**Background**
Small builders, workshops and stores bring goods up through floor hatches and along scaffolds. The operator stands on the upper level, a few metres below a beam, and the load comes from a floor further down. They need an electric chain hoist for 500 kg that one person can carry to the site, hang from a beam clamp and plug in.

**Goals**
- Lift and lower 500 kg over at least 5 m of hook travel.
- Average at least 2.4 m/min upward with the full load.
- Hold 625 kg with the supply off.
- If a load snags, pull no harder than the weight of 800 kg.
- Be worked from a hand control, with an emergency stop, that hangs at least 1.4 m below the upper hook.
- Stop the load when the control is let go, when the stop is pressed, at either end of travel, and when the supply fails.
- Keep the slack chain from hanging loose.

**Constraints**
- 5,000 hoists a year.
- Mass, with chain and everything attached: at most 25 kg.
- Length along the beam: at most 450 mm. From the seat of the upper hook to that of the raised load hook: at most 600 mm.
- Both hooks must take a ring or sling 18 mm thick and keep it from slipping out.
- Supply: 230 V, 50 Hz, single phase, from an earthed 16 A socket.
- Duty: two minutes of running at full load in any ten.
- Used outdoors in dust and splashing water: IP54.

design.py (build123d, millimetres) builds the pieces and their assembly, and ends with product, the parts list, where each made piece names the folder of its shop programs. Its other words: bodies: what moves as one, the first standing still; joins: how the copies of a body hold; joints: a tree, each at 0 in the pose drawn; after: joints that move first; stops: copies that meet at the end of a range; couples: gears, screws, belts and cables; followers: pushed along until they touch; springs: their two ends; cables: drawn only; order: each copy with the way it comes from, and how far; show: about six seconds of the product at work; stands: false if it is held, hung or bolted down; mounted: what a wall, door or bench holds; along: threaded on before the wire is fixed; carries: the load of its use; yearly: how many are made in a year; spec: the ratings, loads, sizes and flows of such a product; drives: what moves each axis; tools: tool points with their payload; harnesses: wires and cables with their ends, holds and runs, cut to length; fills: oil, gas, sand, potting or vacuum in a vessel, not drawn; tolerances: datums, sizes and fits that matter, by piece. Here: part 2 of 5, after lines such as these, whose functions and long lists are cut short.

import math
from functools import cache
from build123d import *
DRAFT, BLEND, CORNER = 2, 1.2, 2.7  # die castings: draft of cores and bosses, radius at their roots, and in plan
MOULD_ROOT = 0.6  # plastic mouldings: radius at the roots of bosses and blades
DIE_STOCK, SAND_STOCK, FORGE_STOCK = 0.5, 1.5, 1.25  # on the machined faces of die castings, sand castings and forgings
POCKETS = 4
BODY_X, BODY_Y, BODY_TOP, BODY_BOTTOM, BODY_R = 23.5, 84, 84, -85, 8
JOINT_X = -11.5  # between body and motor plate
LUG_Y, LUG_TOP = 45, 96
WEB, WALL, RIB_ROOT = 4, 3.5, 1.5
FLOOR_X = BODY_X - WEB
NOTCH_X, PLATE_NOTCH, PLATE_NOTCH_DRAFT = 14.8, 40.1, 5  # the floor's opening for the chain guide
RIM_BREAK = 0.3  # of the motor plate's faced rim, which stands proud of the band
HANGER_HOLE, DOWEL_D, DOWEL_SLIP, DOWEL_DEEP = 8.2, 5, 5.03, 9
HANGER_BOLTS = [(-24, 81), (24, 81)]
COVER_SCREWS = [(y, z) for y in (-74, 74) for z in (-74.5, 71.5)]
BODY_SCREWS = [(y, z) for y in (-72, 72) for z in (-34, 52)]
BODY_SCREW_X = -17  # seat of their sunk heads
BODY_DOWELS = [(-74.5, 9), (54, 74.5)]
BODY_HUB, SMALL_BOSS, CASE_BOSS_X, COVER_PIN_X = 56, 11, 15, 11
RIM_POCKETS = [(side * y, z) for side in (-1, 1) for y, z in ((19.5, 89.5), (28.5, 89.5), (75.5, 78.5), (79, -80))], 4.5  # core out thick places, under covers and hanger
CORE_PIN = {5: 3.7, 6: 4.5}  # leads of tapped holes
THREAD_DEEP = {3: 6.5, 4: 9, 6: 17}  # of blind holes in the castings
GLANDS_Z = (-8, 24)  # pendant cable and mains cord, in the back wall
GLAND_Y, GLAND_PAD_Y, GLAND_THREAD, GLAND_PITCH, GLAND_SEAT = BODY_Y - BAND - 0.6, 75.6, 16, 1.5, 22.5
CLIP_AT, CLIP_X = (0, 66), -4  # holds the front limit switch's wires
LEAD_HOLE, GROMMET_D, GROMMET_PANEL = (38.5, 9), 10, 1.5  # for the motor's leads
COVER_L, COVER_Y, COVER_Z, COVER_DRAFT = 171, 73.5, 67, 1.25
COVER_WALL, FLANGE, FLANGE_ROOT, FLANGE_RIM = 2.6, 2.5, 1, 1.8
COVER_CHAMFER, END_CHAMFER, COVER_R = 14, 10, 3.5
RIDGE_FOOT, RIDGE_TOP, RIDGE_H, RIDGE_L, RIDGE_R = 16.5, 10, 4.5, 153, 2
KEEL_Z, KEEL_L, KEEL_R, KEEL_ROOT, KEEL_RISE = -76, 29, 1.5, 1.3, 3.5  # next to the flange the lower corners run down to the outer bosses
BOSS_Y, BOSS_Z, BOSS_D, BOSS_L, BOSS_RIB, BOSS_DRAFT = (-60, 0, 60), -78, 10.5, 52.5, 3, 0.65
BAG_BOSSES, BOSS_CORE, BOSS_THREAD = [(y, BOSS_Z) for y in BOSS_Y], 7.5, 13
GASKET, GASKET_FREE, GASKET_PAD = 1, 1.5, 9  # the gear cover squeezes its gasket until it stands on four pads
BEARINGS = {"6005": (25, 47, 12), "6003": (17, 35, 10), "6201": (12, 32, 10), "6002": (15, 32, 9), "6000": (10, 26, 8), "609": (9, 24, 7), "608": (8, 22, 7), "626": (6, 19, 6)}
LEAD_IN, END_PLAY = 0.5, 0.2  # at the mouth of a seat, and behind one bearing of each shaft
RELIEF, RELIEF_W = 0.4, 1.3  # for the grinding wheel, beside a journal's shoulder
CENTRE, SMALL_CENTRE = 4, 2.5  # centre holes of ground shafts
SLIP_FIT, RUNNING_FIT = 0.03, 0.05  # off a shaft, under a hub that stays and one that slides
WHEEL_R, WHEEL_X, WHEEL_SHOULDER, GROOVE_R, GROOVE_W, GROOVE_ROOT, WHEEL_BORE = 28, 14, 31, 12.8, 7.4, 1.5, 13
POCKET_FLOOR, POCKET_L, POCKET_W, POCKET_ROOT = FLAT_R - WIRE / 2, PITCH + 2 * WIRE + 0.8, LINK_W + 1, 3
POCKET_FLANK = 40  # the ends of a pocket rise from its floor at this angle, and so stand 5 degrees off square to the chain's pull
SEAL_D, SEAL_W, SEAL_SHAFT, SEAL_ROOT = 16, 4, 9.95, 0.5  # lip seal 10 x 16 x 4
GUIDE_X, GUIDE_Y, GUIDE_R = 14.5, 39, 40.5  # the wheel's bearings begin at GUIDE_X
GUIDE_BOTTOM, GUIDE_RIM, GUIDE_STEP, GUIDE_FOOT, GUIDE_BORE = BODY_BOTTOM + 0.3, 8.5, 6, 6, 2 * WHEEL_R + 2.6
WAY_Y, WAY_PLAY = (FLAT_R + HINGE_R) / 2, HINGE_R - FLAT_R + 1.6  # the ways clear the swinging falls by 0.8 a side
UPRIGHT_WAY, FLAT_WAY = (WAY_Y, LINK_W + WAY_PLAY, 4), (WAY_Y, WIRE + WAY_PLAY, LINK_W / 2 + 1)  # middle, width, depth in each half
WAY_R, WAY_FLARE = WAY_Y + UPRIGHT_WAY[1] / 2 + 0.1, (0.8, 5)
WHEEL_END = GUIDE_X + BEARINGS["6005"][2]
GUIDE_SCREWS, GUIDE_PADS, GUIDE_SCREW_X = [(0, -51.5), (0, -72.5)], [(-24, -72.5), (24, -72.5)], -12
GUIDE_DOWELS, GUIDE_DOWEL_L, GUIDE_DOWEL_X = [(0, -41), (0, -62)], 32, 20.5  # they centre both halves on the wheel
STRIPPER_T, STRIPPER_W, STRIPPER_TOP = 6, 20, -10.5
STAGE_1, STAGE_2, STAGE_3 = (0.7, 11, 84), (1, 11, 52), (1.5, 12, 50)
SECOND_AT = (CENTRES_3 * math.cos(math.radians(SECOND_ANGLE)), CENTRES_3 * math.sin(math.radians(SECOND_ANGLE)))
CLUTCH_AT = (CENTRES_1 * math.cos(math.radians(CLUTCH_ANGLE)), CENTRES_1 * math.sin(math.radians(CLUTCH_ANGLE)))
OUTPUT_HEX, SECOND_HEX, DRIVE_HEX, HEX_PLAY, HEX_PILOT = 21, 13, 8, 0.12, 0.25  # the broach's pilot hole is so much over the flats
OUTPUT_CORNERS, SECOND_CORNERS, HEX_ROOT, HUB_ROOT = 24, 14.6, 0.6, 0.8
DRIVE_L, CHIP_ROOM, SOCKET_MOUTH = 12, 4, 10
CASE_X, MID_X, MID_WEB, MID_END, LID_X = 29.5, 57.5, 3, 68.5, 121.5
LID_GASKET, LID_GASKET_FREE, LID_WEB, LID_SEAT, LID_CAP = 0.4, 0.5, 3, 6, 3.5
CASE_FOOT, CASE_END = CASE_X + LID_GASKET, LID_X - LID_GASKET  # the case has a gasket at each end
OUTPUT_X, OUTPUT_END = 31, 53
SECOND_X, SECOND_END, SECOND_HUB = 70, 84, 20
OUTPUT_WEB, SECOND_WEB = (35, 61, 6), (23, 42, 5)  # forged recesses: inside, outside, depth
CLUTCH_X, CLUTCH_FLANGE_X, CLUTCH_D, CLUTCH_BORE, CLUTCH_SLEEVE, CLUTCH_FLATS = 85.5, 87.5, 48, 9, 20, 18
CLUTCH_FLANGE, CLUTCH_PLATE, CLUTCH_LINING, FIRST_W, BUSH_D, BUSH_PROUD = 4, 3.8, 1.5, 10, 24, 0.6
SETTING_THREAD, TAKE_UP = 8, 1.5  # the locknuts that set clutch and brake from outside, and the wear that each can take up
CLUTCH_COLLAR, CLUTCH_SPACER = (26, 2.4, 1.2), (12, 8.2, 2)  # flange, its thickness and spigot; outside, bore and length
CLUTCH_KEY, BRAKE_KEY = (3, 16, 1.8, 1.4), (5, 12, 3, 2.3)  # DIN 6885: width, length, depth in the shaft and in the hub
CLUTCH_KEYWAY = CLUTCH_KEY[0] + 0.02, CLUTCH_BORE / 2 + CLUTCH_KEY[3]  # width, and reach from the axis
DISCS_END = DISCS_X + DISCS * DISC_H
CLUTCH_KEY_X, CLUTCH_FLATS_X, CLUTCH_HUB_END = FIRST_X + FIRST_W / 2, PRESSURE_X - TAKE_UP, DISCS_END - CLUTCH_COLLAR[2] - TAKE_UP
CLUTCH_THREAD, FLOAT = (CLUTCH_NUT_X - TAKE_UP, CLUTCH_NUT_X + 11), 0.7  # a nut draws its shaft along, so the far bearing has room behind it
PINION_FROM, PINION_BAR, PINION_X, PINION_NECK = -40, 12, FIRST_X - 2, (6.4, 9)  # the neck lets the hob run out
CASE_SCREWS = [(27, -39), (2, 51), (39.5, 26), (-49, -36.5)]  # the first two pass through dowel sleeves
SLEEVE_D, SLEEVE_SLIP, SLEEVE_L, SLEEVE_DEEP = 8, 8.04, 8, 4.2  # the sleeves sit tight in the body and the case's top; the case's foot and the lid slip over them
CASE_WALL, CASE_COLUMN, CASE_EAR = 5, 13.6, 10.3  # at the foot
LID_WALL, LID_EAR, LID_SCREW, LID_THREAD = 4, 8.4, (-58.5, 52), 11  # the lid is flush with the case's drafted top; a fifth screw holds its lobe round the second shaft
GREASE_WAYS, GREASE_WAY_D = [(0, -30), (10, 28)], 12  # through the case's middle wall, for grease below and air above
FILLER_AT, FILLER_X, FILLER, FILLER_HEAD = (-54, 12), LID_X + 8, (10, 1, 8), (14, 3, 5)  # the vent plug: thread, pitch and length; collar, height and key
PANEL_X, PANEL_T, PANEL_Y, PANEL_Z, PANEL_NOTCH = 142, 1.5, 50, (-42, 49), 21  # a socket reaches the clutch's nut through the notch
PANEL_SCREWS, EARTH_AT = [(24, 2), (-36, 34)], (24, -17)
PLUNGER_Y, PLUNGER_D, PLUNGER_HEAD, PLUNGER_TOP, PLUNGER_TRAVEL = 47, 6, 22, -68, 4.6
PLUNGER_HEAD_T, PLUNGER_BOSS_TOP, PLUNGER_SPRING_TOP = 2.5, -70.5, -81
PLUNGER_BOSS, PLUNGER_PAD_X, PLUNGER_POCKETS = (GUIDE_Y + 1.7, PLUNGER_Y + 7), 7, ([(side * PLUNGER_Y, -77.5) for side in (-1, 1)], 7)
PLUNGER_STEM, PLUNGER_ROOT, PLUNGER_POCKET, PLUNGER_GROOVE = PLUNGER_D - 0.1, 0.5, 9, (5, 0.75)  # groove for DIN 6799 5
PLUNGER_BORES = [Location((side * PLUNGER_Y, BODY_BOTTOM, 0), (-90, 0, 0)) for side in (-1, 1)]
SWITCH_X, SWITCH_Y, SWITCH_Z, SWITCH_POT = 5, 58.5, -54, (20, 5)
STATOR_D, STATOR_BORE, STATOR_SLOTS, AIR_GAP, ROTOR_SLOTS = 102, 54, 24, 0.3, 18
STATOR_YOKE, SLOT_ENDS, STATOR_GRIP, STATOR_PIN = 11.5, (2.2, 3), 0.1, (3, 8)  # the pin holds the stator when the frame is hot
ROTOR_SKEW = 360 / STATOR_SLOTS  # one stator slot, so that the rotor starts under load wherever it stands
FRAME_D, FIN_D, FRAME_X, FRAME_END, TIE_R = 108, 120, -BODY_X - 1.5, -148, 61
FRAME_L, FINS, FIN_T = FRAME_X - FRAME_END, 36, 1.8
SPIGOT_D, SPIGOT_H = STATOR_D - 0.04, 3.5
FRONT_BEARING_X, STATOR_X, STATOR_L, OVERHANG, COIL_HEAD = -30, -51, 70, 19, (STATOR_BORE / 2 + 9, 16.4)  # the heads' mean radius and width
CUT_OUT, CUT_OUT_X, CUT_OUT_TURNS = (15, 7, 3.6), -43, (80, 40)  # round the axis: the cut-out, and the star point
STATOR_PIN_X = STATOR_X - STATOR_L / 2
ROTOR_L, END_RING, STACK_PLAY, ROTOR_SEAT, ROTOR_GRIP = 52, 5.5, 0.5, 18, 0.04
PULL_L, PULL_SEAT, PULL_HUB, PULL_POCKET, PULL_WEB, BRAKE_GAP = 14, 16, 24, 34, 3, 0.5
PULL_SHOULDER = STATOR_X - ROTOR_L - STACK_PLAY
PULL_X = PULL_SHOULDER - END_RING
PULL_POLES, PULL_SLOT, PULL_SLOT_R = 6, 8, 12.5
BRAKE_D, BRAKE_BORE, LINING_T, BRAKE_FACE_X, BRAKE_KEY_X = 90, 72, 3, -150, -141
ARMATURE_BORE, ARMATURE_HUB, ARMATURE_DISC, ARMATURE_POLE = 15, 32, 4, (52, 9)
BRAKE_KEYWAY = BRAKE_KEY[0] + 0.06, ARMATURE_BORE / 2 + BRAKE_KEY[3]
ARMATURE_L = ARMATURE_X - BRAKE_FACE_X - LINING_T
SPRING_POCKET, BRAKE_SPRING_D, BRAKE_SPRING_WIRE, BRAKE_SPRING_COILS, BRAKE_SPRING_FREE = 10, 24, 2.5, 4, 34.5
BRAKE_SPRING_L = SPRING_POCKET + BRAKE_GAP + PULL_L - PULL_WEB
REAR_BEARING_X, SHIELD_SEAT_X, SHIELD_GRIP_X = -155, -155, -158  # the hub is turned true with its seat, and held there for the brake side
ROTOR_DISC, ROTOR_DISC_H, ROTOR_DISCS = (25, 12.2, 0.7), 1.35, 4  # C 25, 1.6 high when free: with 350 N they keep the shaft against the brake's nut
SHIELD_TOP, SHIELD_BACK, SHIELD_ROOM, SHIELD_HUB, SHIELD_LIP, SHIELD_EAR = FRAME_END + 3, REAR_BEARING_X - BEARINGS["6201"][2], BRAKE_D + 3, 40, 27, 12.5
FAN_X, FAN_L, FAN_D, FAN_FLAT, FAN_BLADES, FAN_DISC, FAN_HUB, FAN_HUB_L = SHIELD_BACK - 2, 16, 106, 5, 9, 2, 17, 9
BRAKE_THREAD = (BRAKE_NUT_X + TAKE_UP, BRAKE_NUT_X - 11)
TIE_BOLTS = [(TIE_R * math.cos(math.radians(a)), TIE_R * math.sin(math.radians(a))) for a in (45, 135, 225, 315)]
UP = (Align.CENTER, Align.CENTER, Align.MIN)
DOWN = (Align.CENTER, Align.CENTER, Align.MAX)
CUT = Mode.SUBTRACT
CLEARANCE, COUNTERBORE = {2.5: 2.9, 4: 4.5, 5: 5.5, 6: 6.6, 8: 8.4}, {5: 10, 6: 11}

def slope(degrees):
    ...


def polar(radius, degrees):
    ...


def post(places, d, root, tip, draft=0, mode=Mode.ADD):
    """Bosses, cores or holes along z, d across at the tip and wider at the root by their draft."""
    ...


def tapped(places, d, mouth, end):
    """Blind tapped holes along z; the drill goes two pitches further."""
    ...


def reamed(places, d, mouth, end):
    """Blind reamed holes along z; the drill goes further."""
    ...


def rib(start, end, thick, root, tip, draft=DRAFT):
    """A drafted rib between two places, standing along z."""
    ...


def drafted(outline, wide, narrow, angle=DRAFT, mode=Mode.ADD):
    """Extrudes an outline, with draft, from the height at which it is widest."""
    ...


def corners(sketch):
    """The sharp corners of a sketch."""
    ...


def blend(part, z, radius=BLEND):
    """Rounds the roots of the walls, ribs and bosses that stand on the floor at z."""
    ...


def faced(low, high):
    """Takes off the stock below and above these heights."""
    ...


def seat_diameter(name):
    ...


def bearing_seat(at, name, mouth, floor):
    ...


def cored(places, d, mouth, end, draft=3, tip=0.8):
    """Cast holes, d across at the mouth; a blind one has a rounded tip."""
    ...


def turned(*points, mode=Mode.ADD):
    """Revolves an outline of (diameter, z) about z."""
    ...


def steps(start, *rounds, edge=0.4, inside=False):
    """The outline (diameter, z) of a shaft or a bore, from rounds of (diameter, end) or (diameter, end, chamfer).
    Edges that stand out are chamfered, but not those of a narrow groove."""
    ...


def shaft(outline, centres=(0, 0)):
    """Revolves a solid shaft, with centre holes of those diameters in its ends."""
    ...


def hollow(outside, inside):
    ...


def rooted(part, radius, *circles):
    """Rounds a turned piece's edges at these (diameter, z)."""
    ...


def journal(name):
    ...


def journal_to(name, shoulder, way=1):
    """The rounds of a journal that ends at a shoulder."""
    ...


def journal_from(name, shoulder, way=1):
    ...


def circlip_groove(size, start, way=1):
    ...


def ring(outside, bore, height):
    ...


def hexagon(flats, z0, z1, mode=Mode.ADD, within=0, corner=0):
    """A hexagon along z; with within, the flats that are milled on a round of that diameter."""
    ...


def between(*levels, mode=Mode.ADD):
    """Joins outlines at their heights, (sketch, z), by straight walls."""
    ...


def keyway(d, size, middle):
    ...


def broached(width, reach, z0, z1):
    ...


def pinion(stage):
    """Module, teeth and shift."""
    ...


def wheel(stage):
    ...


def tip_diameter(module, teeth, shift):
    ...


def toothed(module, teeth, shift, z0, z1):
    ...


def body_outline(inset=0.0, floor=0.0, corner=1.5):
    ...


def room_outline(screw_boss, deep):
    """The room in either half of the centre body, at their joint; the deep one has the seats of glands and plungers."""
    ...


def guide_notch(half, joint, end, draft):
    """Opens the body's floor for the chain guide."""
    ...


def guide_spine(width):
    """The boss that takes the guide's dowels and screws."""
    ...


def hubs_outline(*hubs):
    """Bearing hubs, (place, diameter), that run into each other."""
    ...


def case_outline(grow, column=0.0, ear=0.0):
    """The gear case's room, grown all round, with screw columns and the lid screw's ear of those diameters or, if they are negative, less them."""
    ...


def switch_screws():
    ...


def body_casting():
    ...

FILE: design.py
def make_body():
    """The deep half of the centre body, open toward the motor plate."""
    casting = body_casting()
    with BuildPart() as body:
        add(casting)
        faced(JOINT_X, CASE_X)
        post([(0, 0)], BODY_HUB + 1, GUIDE_X - 1, GUIDE_X, mode=CUT)
        extrude(Pos(0, 0, GUIDE_X) * guide_spine(SMALL_BOSS + 1), amount=1, dir=(0, 0, -1), mode=CUT)
        post(GUIDE_PADS, SMALL_BOSS + 1, GUIDE_X - 1, GUIDE_X, mode=CUT)
        with Locations((0, PLUNGER_BOSS_TOP, JOINT_X)):
            Box(2 * PLUNGER_BOSS[1] + 2, 2, PLUNGER_PAD_X - JOINT_X, align=(Align.CENTER, Align.MIN, Align.MIN), mode=CUT)  # seats of the E-clips
        bearing_seat((0, 0), "6005", GUIDE_X, WHEEL_END)
        bearing_seat(SECOND_AT, "6002", CASE_X, CASE_X - BEARINGS["6002"][2] - END_PLAY)
        post(HANGER_BOLTS, HANGER_HOLE, JOINT_X, BODY_X, mode=CUT)
        reamed(BODY_DOWELS, DOWEL_D, JOINT_X, JOINT_X + DOWEL_DEEP)
        reamed(GUIDE_DOWELS, DOWEL_D, GUIDE_X, GUIDE_DOWEL_X)
        post(GUIDE_SCREWS, 5, GUIDE_X, BODY_X, mode=CUT)
        post(CASE_SCREWS, 5, GUIDE_X, CASE_X, mode=CUT)
        post(CASE_SCREWS[:2], SLEEVE_D, CASE_X, CASE_X - SLEEVE_DEEP, mode=CUT)
        tapped(BODY_SCREWS, 6, JOINT_X, JOINT_X + THREAD_DEEP[6])
        post(COVER_SCREWS, 5, BODY_X + GASKET, COVER_PIN_X, mode=CUT)
        tapped([CLIP_AT], 4, CLIP_X, CLIP_X + THREAD_DEEP[4])
        tapped(switch_screws(), 3, SWITCH_X, SWITCH_X + THREAD_DEEP[3])
        with Locations(*PLUNGER_BORES):
            Cylinder(PLUNGER_D / 2, PLUNGER_BOSS_TOP - BODY_BOTTOM + 1, align=UP, mode=CUT)
            Cylinder(PLUNGER_POCKET / 2, PLUNGER_SPRING_TOP - BODY_BOTTOM, align=UP, mode=CUT)
        with Locations(*[Location((GLAND_Y, z, 0), (0, 90, 0)) for z in GLANDS_Z]):
            Cylinder(GLAND_THREAD / 2, 9, align=DOWN, mode=CUT)  # M16 x 1.5
            Cylinder(GLAND_SEAT / 2, 2, align=UP, mode=CUT)
    return body.part


@cache
def motor_plate_casting():
    joint, hub, pad = JOINT_X + DIE_STOCK, -GUIDE_X + DIE_STOCK, FRAME_X - DIE_STOCK
    main, (_, front, width) = BEARINGS["6005"][1], BEARINGS["6003"]
    with BuildPart() as plate:
        between((body_outline(0.3, 0.3), -BODY_X), (body_outline(), joint))
        drafted(room_outline(15, False), joint, -FLOOR_X, 3.5, CUT)
        guide_notch(PLATE_NOTCH, joint, -NOTCH_X, PLATE_NOTCH_DRAFT)
        # bosses and ribs inside
        post(TIE_BOLTS, SMALL_BOSS, -FLOOR_X, joint, 3)
        post([(0, 0)], BODY_HUB, -FLOOR_X, hub, 3)
        for at in HANGER_BOLTS + TIE_BOLTS:
            rib((0, 0), at, 2.5, -FLOOR_X, -GUIDE_X - 0.5, 5)
        blend(plate, -FLOOR_X)
        # seat and spigot for the motor's frame, and the hub of its front bearing
        turned((FRAME_D + 1.4, -BODY_X), (FRAME_D + 1, pad), (SPIGOT_D + 1.3, pad), (SPIGOT_D + 0.9, FRAME_X - SPIGOT_H), (SPIGOT_D - 5, FRAME_X - SPIGOT_H), (SPIGOT_D - 6, -BODY_X))
        post([(0, 0)], main + 7, -BODY_X, FRONT_BEARING_X, 3)
        post([(0, 0)], front + 8, FRONT_BEARING_X, FRONT_BEARING_X - width, 3)
        blend(plate, -BODY_X)
        blend(plate, pad, 0.6)
        blend(plate, FRONT_BEARING_X)
        # cores
        cored([(0, 0)], main - DIE_STOCK, hub, -WHEEL_END + DIE_STOCK)
        cored([(0, 0)], main - 5, hub, -WHEEL_END - 1)
        cored([(0, 0)], front - DIE_STOCK, FRONT_BEARING_X - width, FRONT_BEARING_X - DIE_STOCK, 3.5)
        cored([(0, 0)], front - 5, FRONT_BEARING_X - DIE_STOCK, -WHEEL_END - 1, 6, 0)
        cored([LEAD_HOLE], GROMMET_D + 6, -FLOOR_X, -BODY_X + GROMMET_PANEL, 8)
        cored(COVER_SCREWS + TIE_BOLTS, CORE_PIN[5], joint, -BODY_X, 2.7, 0)
        cored(HANGER_BOLTS, HANGER_HOLE - DIE_STOCK, joint, -BODY_X, 2.7, 0)
        cored(BODY_SCREWS, CLEARANCE[6] - DIE_STOCK, joint, -BODY_X, 2.7, 0)
        cored(BODY_DOWELS, CORE_PIN[5], joint, -BODY_X, 2.7, 0)
        cored(BODY_SCREWS, COUNTERBORE[6] - DIE_STOCK, -BODY_X, BODY_SCREW_X - DIE_STOCK, 4)
        cored(*RIM_POCKETS, -BODY_X, JOINT_X - WALL, 3.5)
    return plate.part


def rim_break():
    """What a chamfer takes off the motor plate, all round its joint."""
    outline = offset(body_outline(), RIM_BREAK)
    with BuildPart() as rim:
        post([(0, 0)], 4 * BODY_Y, JOINT_X - 2 * RIM_BREAK, JOINT_X + RIM_BREAK)
        drafted(outline, JOINT_X - 2 * RIM_BREAK, JOINT_X + RIM_BREAK, 45, CUT)
    return rim.part


def make_motor_plate():
    """Closes the body, and is the motor's front shield."""
    casting, rim = motor_plate_casting(), rim_break()
    with BuildPart() as plate:
        add(casting)
        faced(STATOR_X, JOINT_X)
        add(rim, mode=CUT)
        post([(0, 0)], BODY_HUB + 1, -GUIDE_X, -GUIDE_X + 1, mode=CUT)
        turned((SPIGOT_D, FRAME_X), (FIN_D, FRAME_X), (FIN_D, FRAME_X - SPIGOT_H), (SPIGOT_D, FRAME_X - SPIGOT_H), mode=CUT)
        bearing_seat((0, 0), "6005", -GUIDE_X, -WHEEL_END - END_PLAY)
        bearing_seat((0, 0), "6003", FRONT_BEARING_X - BEARINGS["6003"][2], FRONT_BEARING_X + FLOAT)
        post(HANGER_BOLTS, HANGER_HOLE, -BODY_X, JOINT_X, mode=CUT)
        post(BODY_SCREWS, CLEARANCE[6], -BODY_X, JOINT_X, mode=CUT)
        post(BODY_SCREWS, COUNTERBORE[6], -BODY_X, BODY_SCREW_X, mode=CUT)
        post(BODY_DOWELS, DOWEL_SLIP, -BODY_X, JOINT_X, mode=CUT)
        post(COVER_SCREWS + TIE_BOLTS, 5, -BODY_X, JOINT_X, mode=CUT)
        post([LEAD_HOLE], GROMMET_D, -BODY_X, -FLOOR_X, mode=CUT)
    return plate.part


def guide_casting(stock):
    foot = GUIDE_BOTTOM + GUIDE_FOOT  # closes the body's floor
    with BuildSketch() as rim:
        Circle(GUIDE_R)
        Rectangle(2 * GUIDE_Y, -GUIDE_BOTTOM, align=(Align.CENTER, Align.MAX))
        fillet(corners(rim), 2)
    with BuildSketch() as beside:
        with Locations((0, foot)):
            Rectangle(3 * GUIDE_R, 1.5 * GUIDE_R - foot, align=(Align.CENTER, Align.MIN))
        Circle(GUIDE_R - GUIDE_STEP, mode=CUT)
        Rectangle(2 * (GUIDE_Y - GUIDE_STEP), -foot, align=(Align.CENTER, Align.MAX), mode=CUT)
        fillet(corners(beside), 3)
    with BuildPart() as rebate:
        drafted(beside.sketch, GUIDE_X + stock, GUIDE_RIM)
        fillet(rebate.edges().group_by(Axis.Z)[0], 2)
    with BuildPart() as casting:
        drafted(rim.sketch, -stock, GUIDE_X + stock, 1.5)
        add(rebate.part, mode=CUT)
        post([(0, 0)], GUIDE_BORE - 2 * stock - 1.5, GUIDE_X + stock, -stock, 2.5, CUT)
    return casting.part


def chain_way(middle, width):
    """Up one side of a way, from its flared mouth, and down the other."""
    side = [(width / 2 + WAY_FLARE[0], GUIDE_BOTTOM), (width / 2, GUIDE_BOTTOM + WAY_FLARE[1]), (width / 2, 0)]
    return [(middle + x, y) for x, y in side] + [(middle - x, y) for x, y in reversed(side)]


def make_chain_guide():
    """One half of the guide, from its parting face; two of them close round wheel and chain"""
    casting = guide_casting(SAND_STOCK)
    with BuildPart() as guide:
        add(casting)
        faced(0, GUIDE_X)
        post([(0, 0)], GUIDE_BORE, 0, GUIDE_X, mode=CUT)
        post([(0, 0)], 2 * WAY_R, 0, UPRIGHT_WAY[2], mode=CUT)
        for middle, width, depth in (UPRIGHT_WAY, FLAT_WAY):
            with BuildSketch():
                for side in (-1, 1):
                    Polygon(*chain_way(side * middle, width), align=None)
            extrude(amount=depth, mode=CUT)
        Box(2 * WAY_Y, -BODY_BOTTOM, STRIPPER_T / 2, align=(Align.CENTER, Align.MAX, Align.MIN), mode=CUT)
        post(GUIDE_DOWELS, DOWEL_SLIP, 0, GUIDE_X, mode=CUT)
        post(GUIDE_SCREWS, CLEARANCE[5], 0, GUIDE_X, mode=CUT)
        post(GUIDE_SCREWS, COUNTERBORE[5], -GUIDE_SCREW_X, GUIDE_X, mode=CUT)
    return guide.part


def make_stripper():
    """Reaches into the wheel's groove and peels the chain off"""
    with BuildPart() as stripper:
        with BuildSketch() as outline:
            with Locations((0, STRIPPER_TOP)):
                Rectangle(STRIPPER_W, STRIPPER_TOP - GUIDE_BOTTOM, align=(Align.CENTER, Align.MAX))
            Circle(GROOVE_R + 0.6, mode=CUT)
            fillet(outline.vertices().group_by(Axis.Y)[-1], 0.8)
            fillet(outline.vertices().group_by(Axis.Y)[0], 3)
            with Locations(*GUIDE_SCREWS, *GUIDE_DOWELS):
                Circle(5.3 / 2, mode=CUT)
        extrude(amount=STRIPPER_T)
    return stripper.part


def pocket_wheel_outlines():
    outside = steps(-WHEEL_END, *journal_to("6005", -GUIDE_X), (WHEEL_SHOULDER, -WHEEL_X, 0), (2 * WHEEL_R, -GROOVE_W / 2, 0.8), (2 * GROOVE_R, GROOVE_W / 2),
                    (2 * WHEEL_R, WHEEL_X, 0.8), (WHEEL_SHOULDER, GUIDE_X, 0), *journal_from("6005", GUIDE_X), (BEARINGS["6005"][0] - SLIP_FIT, OUTPUT_X, 0.5),
                    (OUTPUT_CORNERS, OUTPUT_END), circlip_groove(20, OUTPUT_END), (20, OUTPUT_END + 3))
    return outside, steps(-WHEEL_END, (SEAL_D, -WHEEL_END + SEAL_W), (WHEEL_BORE, outside[-1][1], 0), inside=True)


def pocket_form():
    """Stands on its floor, x = 0. Its ends slope, so that the flat links of a taut chain swing in and out past the teeth."""
    with BuildPart() as pocket:
        for rise in (0, WHEEL_R - POCKET_FLOOR):
            with BuildSketch(Plane.YZ.offset(POCKET_ROOT + rise)):
                SlotOverall(POCKET_L - 2 * POCKET_ROOT + 2 * rise / slope(POCKET_FLANK), POCKET_W - 2 * POCKET_ROOT)
        loft(ruled=True)
        offset(amount=POCKET_ROOT)
    return pocket.part


def make_pocket_wheel():
    """Hollow, for the pinion shaft; flat links lie in its pockets, upright ones in its groove"""
    pocket = pocket_form()
    with BuildPart() as sheave:
        hollow(*pocket_wheel_outlines())
        rooted(sheave, GROOVE_ROOT, (2 * GROOVE_R, -GROOVE_W / 2), (2 * GROOVE_R, GROOVE_W / 2))
        rooted(sheave, SEAL_ROOT, (SEAL_D, SEAL_W - WHEEL_END))
        hexagon(OUTPUT_HEX - HEX_PLAY, OUTPUT_X, OUTPUT_END, within=OUTPUT_CORNERS)
        with PolarLocations(POCKET_FLOOR, POCKETS):
            add(pocket, mode=CUT)
    return sheave.part


# ---------------------------------------------------------------- gearing

def web_recess(inner, outer, depth, face, way):
    """Forged into a wheel's face, which looks that way."""
    floor, mouth, lean = face - way * depth, face + way * 8, slope(10)
    with BuildSketch(Plane.XZ) as section:
        Polygon((inner / 2 + depth * lean, floor), (outer / 2 - depth * lean, floor), (outer / 2 + 8 * lean, mouth), (inner / 2 - 8 * lean, mouth), align=None)
        fillet([v for v in section.vertices() if abs(v.Y - floor) < 0.01], 3)
    revolve(section.sketch, axis=Axis.Z, mode=CUT)


def output_gear_outlines():
    return (steps(WHEEL_END, (WHEEL_SHOULDER, OUTPUT_X), (tip_diameter(*wheel(STAGE_3)), OUTPUT_END, 0.8)),
            steps(WHEEL_END, (BEARINGS["6005"][0], OUTPUT_X), (OUTPUT_HEX + HEX_PILOT, OUTPUT_END, 0), inside=True))


def make_output_gear():
    with BuildPart() as gear:
        hollow(*output_gear_outlines())
        rooted(gear, HUB_ROOT, (WHEEL_SHOULDER, OUTPUT_X))
        web_recess(*OUTPUT_WEB, OUTPUT_X, -1)
        web_recess(*OUTPUT_WEB, OUTPUT_END, 1)
        hexagon(OUTPUT_HEX, OUTPUT_X, OUTPUT_END, CUT, corner=HEX_ROOT)
        toothed(*wheel(STAGE_3), OUTPUT_X, OUTPUT_END)
    return gear.part


def second_shaft_outline():
    bore, _, width = BEARINGS["6002"]
    return steps(CASE_X - width, *journal_to("6002", CASE_X), (tip_diameter(*pinion(STAGE_3)), MID_X, 1), *journal_from("6002", MID_X),
                 (bore - SLIP_FIT, SECOND_X), (SECOND_CORNERS, SECOND_END), circlip_groove(12, SECOND_END), (12, SECOND_END + 2.5))


def make_second_shaft():
    with BuildPart() as part:
        shaft(second_shaft_outline(), (CENTRE, CENTRE))
        hexagon(SECOND_HEX - HEX_PLAY, SECOND_X, SECOND_END, within=SECOND_CORNERS)
        toothed(*pinion(STAGE_3), CASE_X, MID_X)
    return part.part


def second_gear_outlines():
    bore, _, width = BEARINGS["6002"]
    return (steps(MID_X + width, (SECOND_HUB, SECOND_X), (tip_diameter(*wheel(STAGE_2)), SECOND_END, 0.6)),
            steps(MID_X + width, (bore, SECOND_X), (SECOND_HEX + HEX_PILOT, SECOND_END, 0), inside=True))


def make_second_gear():
    with BuildPart() as gear:
        hollow(*second_gear_outlines())
        rooted(gear, HUB_ROOT, (SECOND_HUB, SECOND_X))
        web_recess(*SECOND_WEB, SECOND_END, 1)
        hexagon(SECOND_HEX, SECOND_X, SECOND_END, CUT, corner=HEX_ROOT)
        toothed(*wheel(STAGE_2), SECOND_X, SECOND_END)
    return gear.part


def clutch_shaft_outline():
    return steps(MID_END - BEARINGS["609"][2], *journal_to("609", MID_END), (tip_diameter(*pinion(STAGE_2)), CLUTCH_X, 0.6),
                 (CLUTCH_BORE - RELIEF, CLUTCH_X + RELIEF_W), (CLUTCH_BORE - SLIP_FIT, LID_X - TAKE_UP, 0.15), *journal_from("608", LID_X - TAKE_UP), (SETTING_THREAD, CLUTCH_THREAD[1]))


def make_clutch_shaft():
    """The nut on its end, outside the lid, draws it through the 608 and so presses the disc springs."""
    with BuildPart() as part:
        shaft(clutch_shaft_outline(), (SMALL_CENTRE, SMALL_CENTRE))
        keyway(CLUTCH_BORE, CLUTCH_KEY, CLUTCH_KEY_X)
        toothed(*pinion(STAGE_2), MID_END, CLUTCH_X)
    return part.part


def clutch_hub_outlines():
    return (steps(CLUTCH_X, (14, CLUTCH_FLANGE_X), (CLUTCH_D, CLUTCH_FLANGE_X + CLUTCH_FLANGE), (CLUTCH_SLEEVE, CLUTCH_HUB_END)),
            steps(CLUTCH_X, (CLUTCH_BORE, CLUTCH_HUB_END, 0), inside=True))


def make_clutch_hub():
    """Its flats drive the pressure plate."""
    with BuildPart() as hub:
        hollow(*clutch_hub_outlines())
        with Locations(*[(0, side * (CLUTCH_FLATS / 2 + 2), CLUTCH_FLATS_X) for side in (-1, 1)]):
            Box(CLUTCH_SLEEVE, 4, CLUTCH_HUB_END - CLUTCH_FLATS_X, align=UP, mode=CUT)
        broached(*CLUTCH_KEYWAY, CLUTCH_X, CLUTCH_HUB_END)
    return hub.part


def clutch_collar_outlines():
    flange, thick, spigot = CLUTCH_COLLAR
    return (steps(DISCS_END - spigot, (CLUTCH_SLEEVE, DISCS_END), (flange, DISCS_END + thick), (CLUTCH_SPACER[0] + 0.4, LID_X), edge=0.2),
            steps(DISCS_END - spigot, (CLUTCH_BORE, LID_X, 0), inside=True))


def make_clutch_collar():
    """Centres the last disc spring, and leads its force to the inner ring of the 608."""
    with BuildPart() as collar:
        hollow(*clutch_collar_outlines())
    return collar.part


def first_gear_outlines(stock=0.0):
    return steps(-stock, (tip_diameter(*wheel(STAGE_1)), FIRST_W + stock, 0.4 + stock)), steps(-stock, (BUSH_D, FIRST_W + stock, 0.4 + stock), inside=True)


def make_first_gear():
    """Runs on the clutch hub, gripped between the two linings."""
    with BuildPart() as gear:
        hollow(*first_gear_outlines())
        toothed(*wheel(STAGE_1), 0, FIRST_W)
    return gear.part


def clutch_bush_outlines():
    return steps(-BUSH_PROUD, (BUSH_D + 0.05, FIRST_W + BUSH_PROUD), edge=0.25), steps(-BUSH_PROUD, (CLUTCH_SLEEVE + 0.1, FIRST_W + BUSH_PROUD), edge=0.25, inside=True)


def make_clutch_bush():
    """Pressed into the first gear, which closes its bore by 0.05; its ends centre the linings, and stay below their worn faces."""
    with BuildPart() as bush:
        hollow(*clutch_bush_outlines())
    return bush.part


def make_clutch_lining():
    """Paper-based wet lining, ground to thickness; its oil grooves are left off"""
    return ring(CLUTCH_D, BUSH_D + 0.4, CLUTCH_LINING)


def make_pressure_plate():
    with BuildSketch() as hole:
        Circle(CLUTCH_SLEEVE / 2 + 0.125)
        Rectangle(CLUTCH_D, CLUTCH_FLATS + 0.25, mode=Mode.INTERSECT)
        fillet(corners(hole), 2)
    with BuildPart() as plate:
        Cylinder(CLUTCH_D / 2, CLUTCH_PLATE, align=UP)
        extrude(hole.sketch, amount=CLUTCH_PLATE, mode=CUT)
    return plate.part


def pinion_shaft_outline():
    return steps(PINION_FROM, (SEAL_SHAFT, -WHEEL_END + SEAL_W + 2), (SEAL_SHAFT - RELIEF, -WHEEL_END + SEAL_W + 2 + RELIEF_W), (PINION_BAR, MID_END - BEARINGS["6000"][2], 0.2),
                 *journal_from("6000", MID_END - BEARINGS["6000"][2]), circlip_groove(10, MID_END), (SEAL_SHAFT, PINION_X - PINION_NECK[1]), (PINION_NECK[0], PINION_X),
                 (tip_diameter(*pinion(STAGE_1)), LID_X), *journal_from("626", LID_X))


def make_pinion_shaft():
    """From the motor shaft's socket through the pocket wheel to the first gear."""
    with BuildPart() as part:
        shaft(pinion_shaft_outline(), (SMALL_CENTRE, SMALL_CENTRE))
        hexagon(DRIVE_HEX - HEX_PLAY, PINION_FROM, PINION_FROM + DRIVE_L, within=SEAL_SHAFT)
        toothed(*pinion(STAGE_1), PINION_X, LID_X)
    return part.part


CASE_SEATS = [(SECOND_AT, "6002", MID_X, 1), (CLUTCH_AT, "609", MID_END, -1), ((0, 0), "6000", MID_END, -1)]  # place, bearing, mouth, way in
LID_SEATS = [(CLUTCH_AT, "608", LID_X, 1), ((0, 0), "626", LID_X, 1)]


@cache
def gear_case_casting():
    foot, top, floor = CASE_FOOT - DIE_STOCK, CASE_END + DIE_STOCK, MID_X + MID_WEB
    with BuildPart() as case:
        drafted(case_outline(CASE_WALL, CASE_COLUMN, CASE_EAR), foot, top, 0.6)
        drafted(case_outline(1), foot, MID_X, mode=CUT)
        drafted(case_outline(1.4), top, floor, 1.3, CUT)
        drafted(hubs_outline(*[(at, BEARINGS[name][1] + 9) for at, name, *_ in CASE_SEATS]), floor, MID_END, 3)
        blend(case, MID_X)
        blend(case, floor)
        for at, name, mouth, way in CASE_SEATS:
            _, outside, width = BEARINGS[name]
            cored([at], outside - DIE_STOCK, mouth, mouth + way * (width - DIE_STOCK), 4)
            cored([at], outside - 3.5, mouth, mouth + way * (MID_END - MID_X), 4, 0)
        cored(GREASE_WAYS, GREASE_WAY_D, floor, MID_X, 6, 0)
        for end in (foot, top):
            cored(CASE_SCREWS, SLEEVE_D - DIE_STOCK, end, (foot + top) / 2, 1.2, 0)
    return case.part


def make_gear_case():
    """Two rooms that share their grease; the wall between them carries three bearings."""
    casting = gear_case_casting()
    with BuildPart() as case:
        add(casting)
        faced(CASE_FOOT, CASE_END)
        for at, name, mouth, way in CASE_SEATS:
            bearing_seat(at, name, mouth, mouth + way * (BEARINGS[name][2] + FLOAT * (at == CLUTCH_AT)))
        tapped([LID_SCREW], 4, CASE_END, CASE_END - LID_THREAD)
        post(CASE_SCREWS[:2], SLEEVE_SLIP, CASE_FOOT, CASE_FOOT + SLEEVE_DEEP, mode=CUT)
        post(CASE_SCREWS[:2], SLEEVE_D, CASE_END, CASE_END - SLEEVE_DEEP, mode=CUT)
    return case.part


def make_lid_gasket():
    with BuildPart() as gasket:
        extrude(case_outline(LID_WALL, CASE_COLUMN + 0.8, LID_EAR + 0.2) - case_outline(1.2, -CASE_COLUMN - 0.8, -CASE_EAR), amount=LID_GASKET_FREE)
        post(CASE_SCREWS[:2], SLEEVE_D + 0.1, 0, LID_GASKET_FREE, mode=CUT)
        post(CASE_SCREWS[2:], CLEARANCE[5], 0, LID_GASKET_FREE, mode=CUT)
        post([LID_SCREW], CLEARANCE[4], 0, LID_GASKET_FREE, mode=CUT)
    return gasket.part


@cache
def gear_lid_casting():
    foot, floor, top = LID_X - DIE_STOCK, LID_X + LID_WEB, LID_X + LID_SEAT
    with BuildPart() as lid:
        drafted(case_outline(LID_WALL, CASE_COLUMN - 0.6, LID_EAR), foot, top)
        drafted(case_outline(1, 2 - CASE_COLUMN, -LID_EAR), top, floor, 6, CUT)
        post(PANEL_SCREWS + [EARTH_AT], 8.5, floor, PANEL_X, DRAFT)
        post([FILLER_AT], FILLER_HEAD[0], floor, FILLER_X, 3)
        for at, name, *_ in LID_SEATS:
            post([at], BEARINGS[name][1] + 6.5, floor, LID_X + BEARINGS[name][2] + LID_CAP, DRAFT)
        for start, end in [((0, 0), at) for at in (CLUTCH_AT, *CASE_SCREWS[1:3])] + [(CLUTCH_AT, at) for at in (CASE_SCREWS[3], PANEL_SCREWS[1])]:
            rib(start, end, 2.5, floor, top - 0.5, 4)
        blend(lid, floor)
        for at, name, *_ in LID_SEATS:
            _, outside, width = BEARINGS[name]
            cored([at], outside - DIE_STOCK, foot, LID_X + width - DIE_STOCK, 4)
            cored([at], outside - 4, foot, LID_X + width + 1, 4)
        cored([CLUTCH_AT], BEARINGS["608"][1] - 3, foot, LID_X + BEARINGS["608"][2] + LID_CAP, 4, 0)  # the clutch shaft ends outside
        cored([FILLER_AT], FILLER[0] - 2, FILLER_X, foot, 3.5, 0)
    return lid.part


def make_gear_lid():
    casting = gear_lid_casting()
    with BuildPart() as lid:
        add(casting)
        faced(LID_X, PANEL_X)
        for at, name, *_ in LID_SEATS:
            bearing_seat(at, name, LID_X, LID_X + BEARINGS[name][2] + END_PLAY)
        post(CASE_SCREWS, CLEARANCE[5], LID_X, LID_X + LID_SEAT, mode=CUT)
        post(CASE_SCREWS[:2], SLEEVE_SLIP, LID_X, LID_X + SLEEVE_DEEP, mode=CUT)
        post([LID_SCREW], CLEARANCE[4], LID_X, LID_X + LID_SEAT, mode=CUT)
        post([FILLER_AT], FILLER[0], LID_X, FILLER_X, mode=CUT)  # M10 x 1
        tapped(PANEL_SCREWS + [EARTH_AT], 4, PANEL_X, PANEL_X - THREAD_DEEP[4])
    return lid.part


# ---------------------------------------------------------------- motor and brake

def frame_section(bore):
    with BuildSketch() as section:
        Circle(FRAME_D / 2)
        with PolarLocations((FRAME_D + FIN_D) / 4 - 0.5, FINS, start_angle=180 / FINS):
            SlotOverall((FIN_D - FRAME_D) / 2 + 1, FIN_T)
        with PolarLocations(TIE_R, len(TIE_BOLTS), start_angle=45):
            with Locations((-3, 0)):
                SlotOverall(16, 10)
            Circle(CLEARANCE[5] / 2 + 0.1, mode=CUT)
            Rectangle(8, 3, align=(Align.MIN, Align.CENTER), mode=CUT)
        Circle(bore / 2, mode=CUT)
        fillet(corners(section), 0.6)
    return section.sketch


def stator_pin_hole(z):
    d, length = STATOR_PIN
    with Locations(Location((0, FRAME_D / 2, z), (90, 0, 0))):
        Cylinder(d / 2, length, align=UP, mode=CUT)
        with Locations((0, 0, length)):
            Cone(d / 2, 0, 0.3 * d, align=UP, mode=CUT)


def make_motor_frame():
    """A finned extrusion with open ports for the tie rods, bored for the stator and both spigots."""
    with BuildPart() as frame:
        extrude(frame_section(STATOR_D), amount=FRAME_L)
        for mouth, way in ((0, 1), (FRAME_L, -1)):
            post([(0, 0)], STATOR_D, mouth, mouth + way * LEAD_IN, 45, CUT)
        stator_pin_hole(STATOR_PIN_X - FRAME_END)
    return frame.part


def stator_slots(shrink=0.0):
    inner, outer = STATOR_BORE / 2 + 1 + SLOT_ENDS[0], STATOR_D / 2 - STATOR_YOKE - SLOT_ENDS[1]
    with BuildSketch() as slot:
        with BuildLine():
            small, large = (radius - shrink for radius in SLOT_ENDS)
            Line((inner, -small), (outer, -large))
            ThreePointArc((outer, -large), (outer + large, 0), (outer, large))
            Line((outer, large), (inner, small))
            ThreePointArc((inner, small), (inner - small, 0), (inner, -small))
        make_face()
    with BuildSketch() as slots:
        with PolarLocations(0, STATOR_SLOTS):
            add(slot.sketch)
    return slots.sketch


def stator_stack():
    with BuildPart() as core:
        with BuildSketch():
            Circle((STATOR_D + STATOR_GRIP) / 2)
            Circle(STATOR_BORE / 2, mode=CUT)
            add(stator_slots(), mode=CUT)
            with PolarLocations(STATOR_BORE / 2, STATOR_SLOTS):
                Rectangle(4, 2, mode=CUT)
        extrude(amount=STATOR_L)
    return core.part


def make_stator_core():
    stack = stator_stack()
    with BuildPart() as core:
        add(stack)
        stator_pin_hole(STATOR_L / 2)
    return core.part


def make_stator_winding():
    """Two equal windings, 90 degrees apart, with the cut-out in their common lead."""
    with BuildPart() as winding:
        extrude(Pos(0, 0, -2) * stator_slots(0.03), amount=STATOR_L + 4)
        with BuildSketch(Plane.XZ):
            with Locations((COIL_HEAD[0], -OVERHANG / 2 - 0.5), (COIL_HEAD[0], STATOR_L + OVERHANG / 2 + 0.5)):
                Rectangle(COIL_HEAD[1], OVERHANG - 1)
            fillet([v for v in vertices() if v.Y < -2 or v.Y > STATOR_L + 2], 7)
        revolve(axis=Axis.Z)
    return winding.part

def make_cut_out():
    """Laced to a head of the winding and varnished with it."""
    length, width, thick = CUT_OUT
    with BuildPart() as case:
        with BuildSketch(Plane.YZ):
            RectangleRounded(width, thick, 1.2, align=(Align.CENTER, Align.MIN))
        extrude(amount=length / 2, both=True)
    return case.part


def rotor_bars():
    with BuildSketch() as slot:
        with Locations((STATOR_BORE / 2 - AIR_GAP - 5, 0)):
            SlotOverall(8.4, 3.4)
    bar = Solid.extrude_linear_with_rotation(slot.face(), (0, 0, 0), (0, 0, ROTOR_L), ROTOR_SKEW)
    return [place * bar for place in PolarLocations(0, ROTOR_SLOTS)]


def make_rotor_core():
    bars = rotor_bars()
    with BuildPart() as core:
        with BuildSketch():
            Circle(STATOR_BORE / 2 - AIR_GAP)
            Circle(ROTOR_SEAT / 2, mode=CUT)
        extrude(amount=ROTOR_L)
        add(bars, mode=CUT)
    return core.part


def make_rotor_cage():
    """Skewed bars between two rings; the alloy has twice pure aluminium's resistance, so that the motor starts under load."""
    bars = rotor_bars()
    with BuildPart() as cage:
        add(bars)
        for face, way in ((0, -1), (ROTOR_L, 1)):
            turned((30, face), (31, face + way * END_RING), (52, face + way * END_RING), (52.8, face))
    return cage.part


def motor_shaft_outline():
    shoulder, fan_end = REAR_BEARING_X + ROTOR_DISCS * ROTOR_DISC_H, FAN_X - FAN_HUB_L + TAKE_UP + BRAKE_GAP
    return steps(FRONT_BEARING_X + 1, *journal_to("6003", FRONT_BEARING_X - BEARINGS["6003"][2], -1), (21, STATOR_X), (ROTOR_SEAT - RELIEF, STATOR_X - RELIEF_W),
                 (ROTOR_SEAT + ROTOR_GRIP, PULL_SHOULDER), (PULL_SEAT - RELIEF, PULL_SHOULDER - 2 * RELIEF_W), (PULL_SEAT + ROTOR_GRIP, PULL_X - PULL_WEB - 0.5, 0.2),
                 (ARMATURE_BORE - RUNNING_FIT, shoulder), journal_from("6201", shoulder, -1)[0], (journal("6201"), fan_end), (SETTING_THREAD, BRAKE_THREAD[1]))


def make_motor_shaft():
    """Its socket drives the pinion shaft, and its key the brake. The nut on its end draws it through the 6201, and so sets the brake's gap:
    it is tightened until the gap is shut, and turned back by 0.4 of a turn."""
    outline = motor_shaft_outline()
    mouth, end = outline[0][1], outline[-1][1]
    with BuildPart() as part:
        shaft(outline, (SOCKET_MOUTH, SMALL_CENTRE))
        post([(0, 0)], DRIVE_HEX + HEX_PILOT, mouth, mouth - DRIVE_L - CHIP_ROOM, mode=CUT)
        hexagon(DRIVE_HEX, mouth, mouth - DRIVE_L, CUT)
        keyway(ARMATURE_BORE, BRAKE_KEY, BRAKE_KEY_X)
        with Locations((FAN_FLAT + 2, 0, SHIELD_BACK)):
            Box(4, BEARINGS["6201"][0], SHIELD_BACK - end, align=DOWN, mode=CUT)
    return part.part


def pull_rotor_outlines():
    end = PULL_L + END_RING
    return steps(0, (STATOR_BORE - 2 * AIR_GAP, PULL_L), (PULL_HUB, end)), steps(0, (PULL_POCKET, PULL_L - PULL_WEB), (PULL_SEAT, end, 0.2), inside=True)


def make_pull_rotor():
    """Six poles under the stator's last laminations. Their thin spokes saturate, so that the field closes through the armature:
    it pulls with 280 N across the new brake's gap."""
    with BuildPart() as poles:
        hollow(*pull_rotor_outlines())
        with BuildSketch():
            with PolarLocations(STATOR_BORE / 2, PULL_POLES):
                SlotOverall(STATOR_BORE - 2 * PULL_SLOT_R, PULL_SLOT)
        extrude(amount=PULL_L, mode=CUT)
    return poles.part


def brake_armature_outlines():
    pole, thick = ARMATURE_POLE
    return (steps(0, (BRAKE_D, ARMATURE_DISC), (ARMATURE_HUB, ARMATURE_L - thick), (pole, ARMATURE_L)),
            steps(0, (ARMATURE_BORE, ARMATURE_L - SPRING_POCKET), (BRAKE_SPRING_D + 1, ARMATURE_L), inside=True))


def make_brake_armature():
    with BuildPart() as armature:
        hollow(*brake_armature_outlines())
        broached(*BRAKE_KEYWAY, 0, ARMATURE_L)
    return armature.part


def make_brake_lining():
    """Moulded friction lining, ground to thickness."""
    return ring(BRAKE_D, BRAKE_BORE, LINING_T)


def make_brake_spring():
    """Sets the brake with 130 N: at a friction of 0.4 it holds 2.1 N m, and the rated load turns the rotor with 0.7 N m."""
    return ring(BRAKE_SPRING_D, BRAKE_SPRING_D - 2 * BRAKE_SPRING_WIRE, BRAKE_SPRING_L)


def end_shield_casting():
    """Parted at the floor of the brake's room."""
    parting, ears, top = (z + SAND_STOCK for z in (BRAKE_FACE_X, FRAME_END, SHIELD_TOP))
    with BuildSketch() as outline:
        Circle(FRAME_D / 2)
        with PolarLocations(TIE_R - SHIELD_EAR / 2, len(TIE_BOLTS), start_angle=45):
            SlotCenterToCenter(SHIELD_EAR, SHIELD_EAR)
        fillet(corners(outline), 3)
    with BuildPart() as casting:
        for end in (SHIELD_SEAT_X, ears):
            drafted(outline.sketch, parting, end)
        post([(0, 0)], SPIGOT_D + 2 * SAND_STOCK, ears, top, 3)
        post([(0, 0)], SHIELD_HUB + 2 * SAND_STOCK, SHIELD_SEAT_X, SHIELD_BACK - SAND_STOCK, 3)
        blend(casting, SHIELD_SEAT_X, 2)
        cored([(0, 0)], SHIELD_ROOM - 2 * SAND_STOCK, top, parting, 5, 2)
    return casting.part


def end_shield_outlines():
    """What is turned: the spigot and its shoulder; the brake face, the lip that takes the brake spring's thrust, and the bearing's seat."""
    return (steps(SHIELD_TOP, (SPIGOT_D, FRAME_END), (2 * TIE_R + SHIELD_EAR + 2, FRAME_END - 1, 0)),
            steps(SHIELD_TOP, (SHIELD_ROOM, BRAKE_FACE_X), (BRAKE_BORE - 3, BRAKE_FACE_X - 1), (SHIELD_LIP, REAR_BEARING_X, 0), (seat_diameter("6201"), SHIELD_BACK), inside=True))


def make_end_shield():
    """Cast iron: the brake lining runs on its inner face."""
    casting, (outside, inside) = end_shield_casting(), end_shield_outlines()
    with BuildPart() as shield:
        add(casting)
        turned(*reversed(inside), *outside, (outside[-1][0], SHIELD_GRIP_X), (SHIELD_HUB, SHIELD_GRIP_X), (SHIELD_HUB, SHIELD_BACK), mode=Mode.INTERSECT)
        post(TIE_BOLTS, CLEARANCE[5], FRAME_END, SHIELD_SEAT_X, mode=CUT)
    return shield.part


def make_fan():
    """The flat in its bore drives it; its hub stands between the brake's nut and the bearing's inner ring."""
    bore, nose, lean = BEARINGS["6201"][0], FAN_X - SHIELD_BACK, FAN_HUB_L * slope(0.6)
    with BuildSketch() as seat:
        Circle(bore / 2 + lean)
        with Locations((-FAN_FLAT - SLIP_FIT - lean, 0)):
            Rectangle(bore, bore, align=(Align.MAX, Align.CENTER), mode=CUT)
    with BuildPart() as fan:
        for k in range(FAN_BLADES):
            rib(polar(8, 360 / FAN_BLADES * k), polar(FAN_D / 2 + 1, 360 / FAN_BLADES * k), 1.4, 0, FAN_L, 1)
        post([(0, 0)], FAN_HUB, 0, FAN_L + 2, 1)
        fillet([e for e in fan.edges(Select.NEW) if e.center().Z > 1], 0.8)
        post([(0, 0)], FAN_D - 22, 0, FAN_DISC, 2)
        post([(0, 0)], FAN_D - 0.5, 0, FAN_L + 2, 0.8, Mode.INTERSECT)
        fillet(fan.edges().filter_by(GeomType.LINE).filter_by_position(Axis.Z, FAN_DISC - 0.001, FAN_DISC + 0.001), MOULD_ROOT)
        post([(0, 0)], FAN_HUB + 4, FAN_L + 2, FAN_HUB_L, 5, CUT)  # room for a socket on the nut
        post([(0, 0)], FAN_HUB, 0, nose, DRAFT)
        drafted(seat.sketch, 0, FAN_HUB_L, 0.55, CUT)
        post([(0, 0)], bore + 2 * lean, nose, 0, DRAFT, CUT)
    return fan.part


# ---------------------------------------------------------------- covers

def octagon(width, height, corner):
    with BuildSketch() as outline:
        Rectangle(width, height)
        chamfer(outline.vertices(), corner)
    return outline.sketch


def cover_section(z, inset):
    """The covers' outline at z from the flange's face, inset all round."""
    shrink = inset + z * slope(COVER_DRAFT)
    return octagon(2 * (COVER_Y - shrink), 2 * (COVER_Z - shrink), COVER_CHAMFER - inset * (2 - math.sqrt(2)))


def flange_outline():
    with BuildSketch() as outline:
        with Locations((0, (BODY_TOP + BODY_BOTTOM) / 2)):
            Rectangle(2 * BODY_Y - 2, BODY_TOP - BODY_BOTTOM - 1.5)
        fillet(outline.vertices().group_by(Axis.Y)[-1], BODY_R)
        Polygon((-LUG_Y - 1.5, BODY_TOP), (-LUG_Y + 9, COVER_Z + 2), (LUG_Y - 9, COVER_Z + 2), (LUG_Y + 1.5, BODY_TOP), align=None, mode=CUT)  # clears the hanger's legs
        with Locations((0, BODY_BOTTOM)):
            Trapezoid(2 * BODY_Y - 26, 2, 45, align=(Align.CENTER, Align.MIN), mode=CUT)
        fillet([v for v in outline.vertices() if abs(v.X) > BODY_Y - 2 and v.Y < 0 or LUG_Y - 10 < abs(v.X) < LUG_Y + 2], 2)
        foot, top, base = RIDGE_FOOT + FLANGE_RIM / 3, RIDGE_TOP + FLANGE_RIM / 3, COVER_Z + FLANGE_RIM
        Polygon((-foot, base), (foot, base), (top, base + RIDGE_H), (-top, base + RIDGE_H), align=None)  # the sealing face runs round the ridge
        with Locations(*BAG_BOSSES):
            Circle(BOSS_D / 2 + FLANGE_RIM)
        fillet(corners(outline), BLEND)
    return outline.sketch


def cover_box(wall):
    """A cover's chamfered box or, less its wall, the room in it."""
    start, bevel, shoulder = -1 if wall else 0, wall * slope(22.5), COVER_L - END_CHAMFER
    with BuildPart() as box:
        between((cover_section(start, wall), start), (cover_section(shoulder, wall), shoulder - bevel), (cover_section(shoulder, END_CHAMFER + bevel), COVER_L - wall))
        fillet([e for e in box.edges() if e.center().Z > 1], BLEND if wall else COVER_R)
    return box.part


def cover_ridge(wall):
    start, bevel, lean, run = -1 if wall else 0, wall * slope(22.5), slope(COVER_DRAFT), (RIDGE_FOOT - RIDGE_TOP) / RIDGE_H
    levels = [(-1, RIDGE_FOOT + run, RIDGE_L + run), (RIDGE_H, RIDGE_TOP, RIDGE_L - RIDGE_FOOT + RIDGE_TOP)]
    with BuildPart() as ridge:
        loft([Face(Wire.make_polygon([(side * (half - bevel), COVER_Z - wall + up - z * lean, z) for side, z in ((-1, start), (1, start), (1, end - bevel), (-1, end - bevel))]))
              for up, half, end in levels], ruled=True)
        fillet([e for e in ridge.edges() if e.center().Z > 1 and e.center().Y + e.center().Z * lean > COVER_Z - wall], BLEND if wall else RIDGE_R)
    return ridge.part


def cover_keel(wall):
    """A vee above an outer boss, whose end rises at 45 degrees."""
    start, top, half = -1 if wall else 0, COVER_CHAMFER - COVER_Z, COVER_Y - BOSS_Y[-1] - 0.8
    with BuildPart() as keel:
        with BuildSketch(Plane.XY.offset(start)):
            with Locations((BOSS_Y[-1], 0)):
                Polygon((0, KEEL_Z + 2 * wall), (half - wall * 2 * slope(30), top), (wall * 2 * slope(30) - half, top), align=None)
        extrude(amount=2 * KEEL_L, dir=(0, slope(KEEL_RISE), 1))
        split(bisect_by=Plane((0, KEEL_Z, KEEL_L), z_dir=(0, -1, 1)).offset(-wall), keep=Keep.BOTTOM)
        fillet([e for e in keel.edges() if e.center().Z > 1 and e.center().Y < top - 1], BLEND if wall else KEEL_R)
        if not wall:
            split(bisect_by=Plane.XZ.offset(-top))
    return keel.part


@cache
def cover_room():
    box, ridge, keel = cover_box(COVER_WALL), cover_ridge(COVER_WALL), cover_keel(COVER_WALL)
    with BuildPart() as room:
        add([box, ridge, keel, keel.mirror(Plane.YZ)])
    return room.part


def bag_boss():
    """A tube on a rib, under the cover's box."""
    root = COVER_CHAMFER / 2 - COVER_Z - BOSS_Z
    with BuildSketch() as section:
        Circle(BOSS_D / 2 + BOSS_L * slope(BOSS_DRAFT))
        Rectangle(BOSS_RIB + 2 * BOSS_L * slope(BOSS_DRAFT), root, align=(Align.CENTER, Align.MIN))
        fillet([v for v in corners(section) if v.Y < BOSS_D], BLEND)
    with BuildPart() as boss:
        drafted(section.sketch, 0, BOSS_L, BOSS_DRAFT)
        fillet([e for e in boss.edges().group_by(Axis.Z)[-1] if e.center().Y < root - 1], 0.8)
    return boss.part
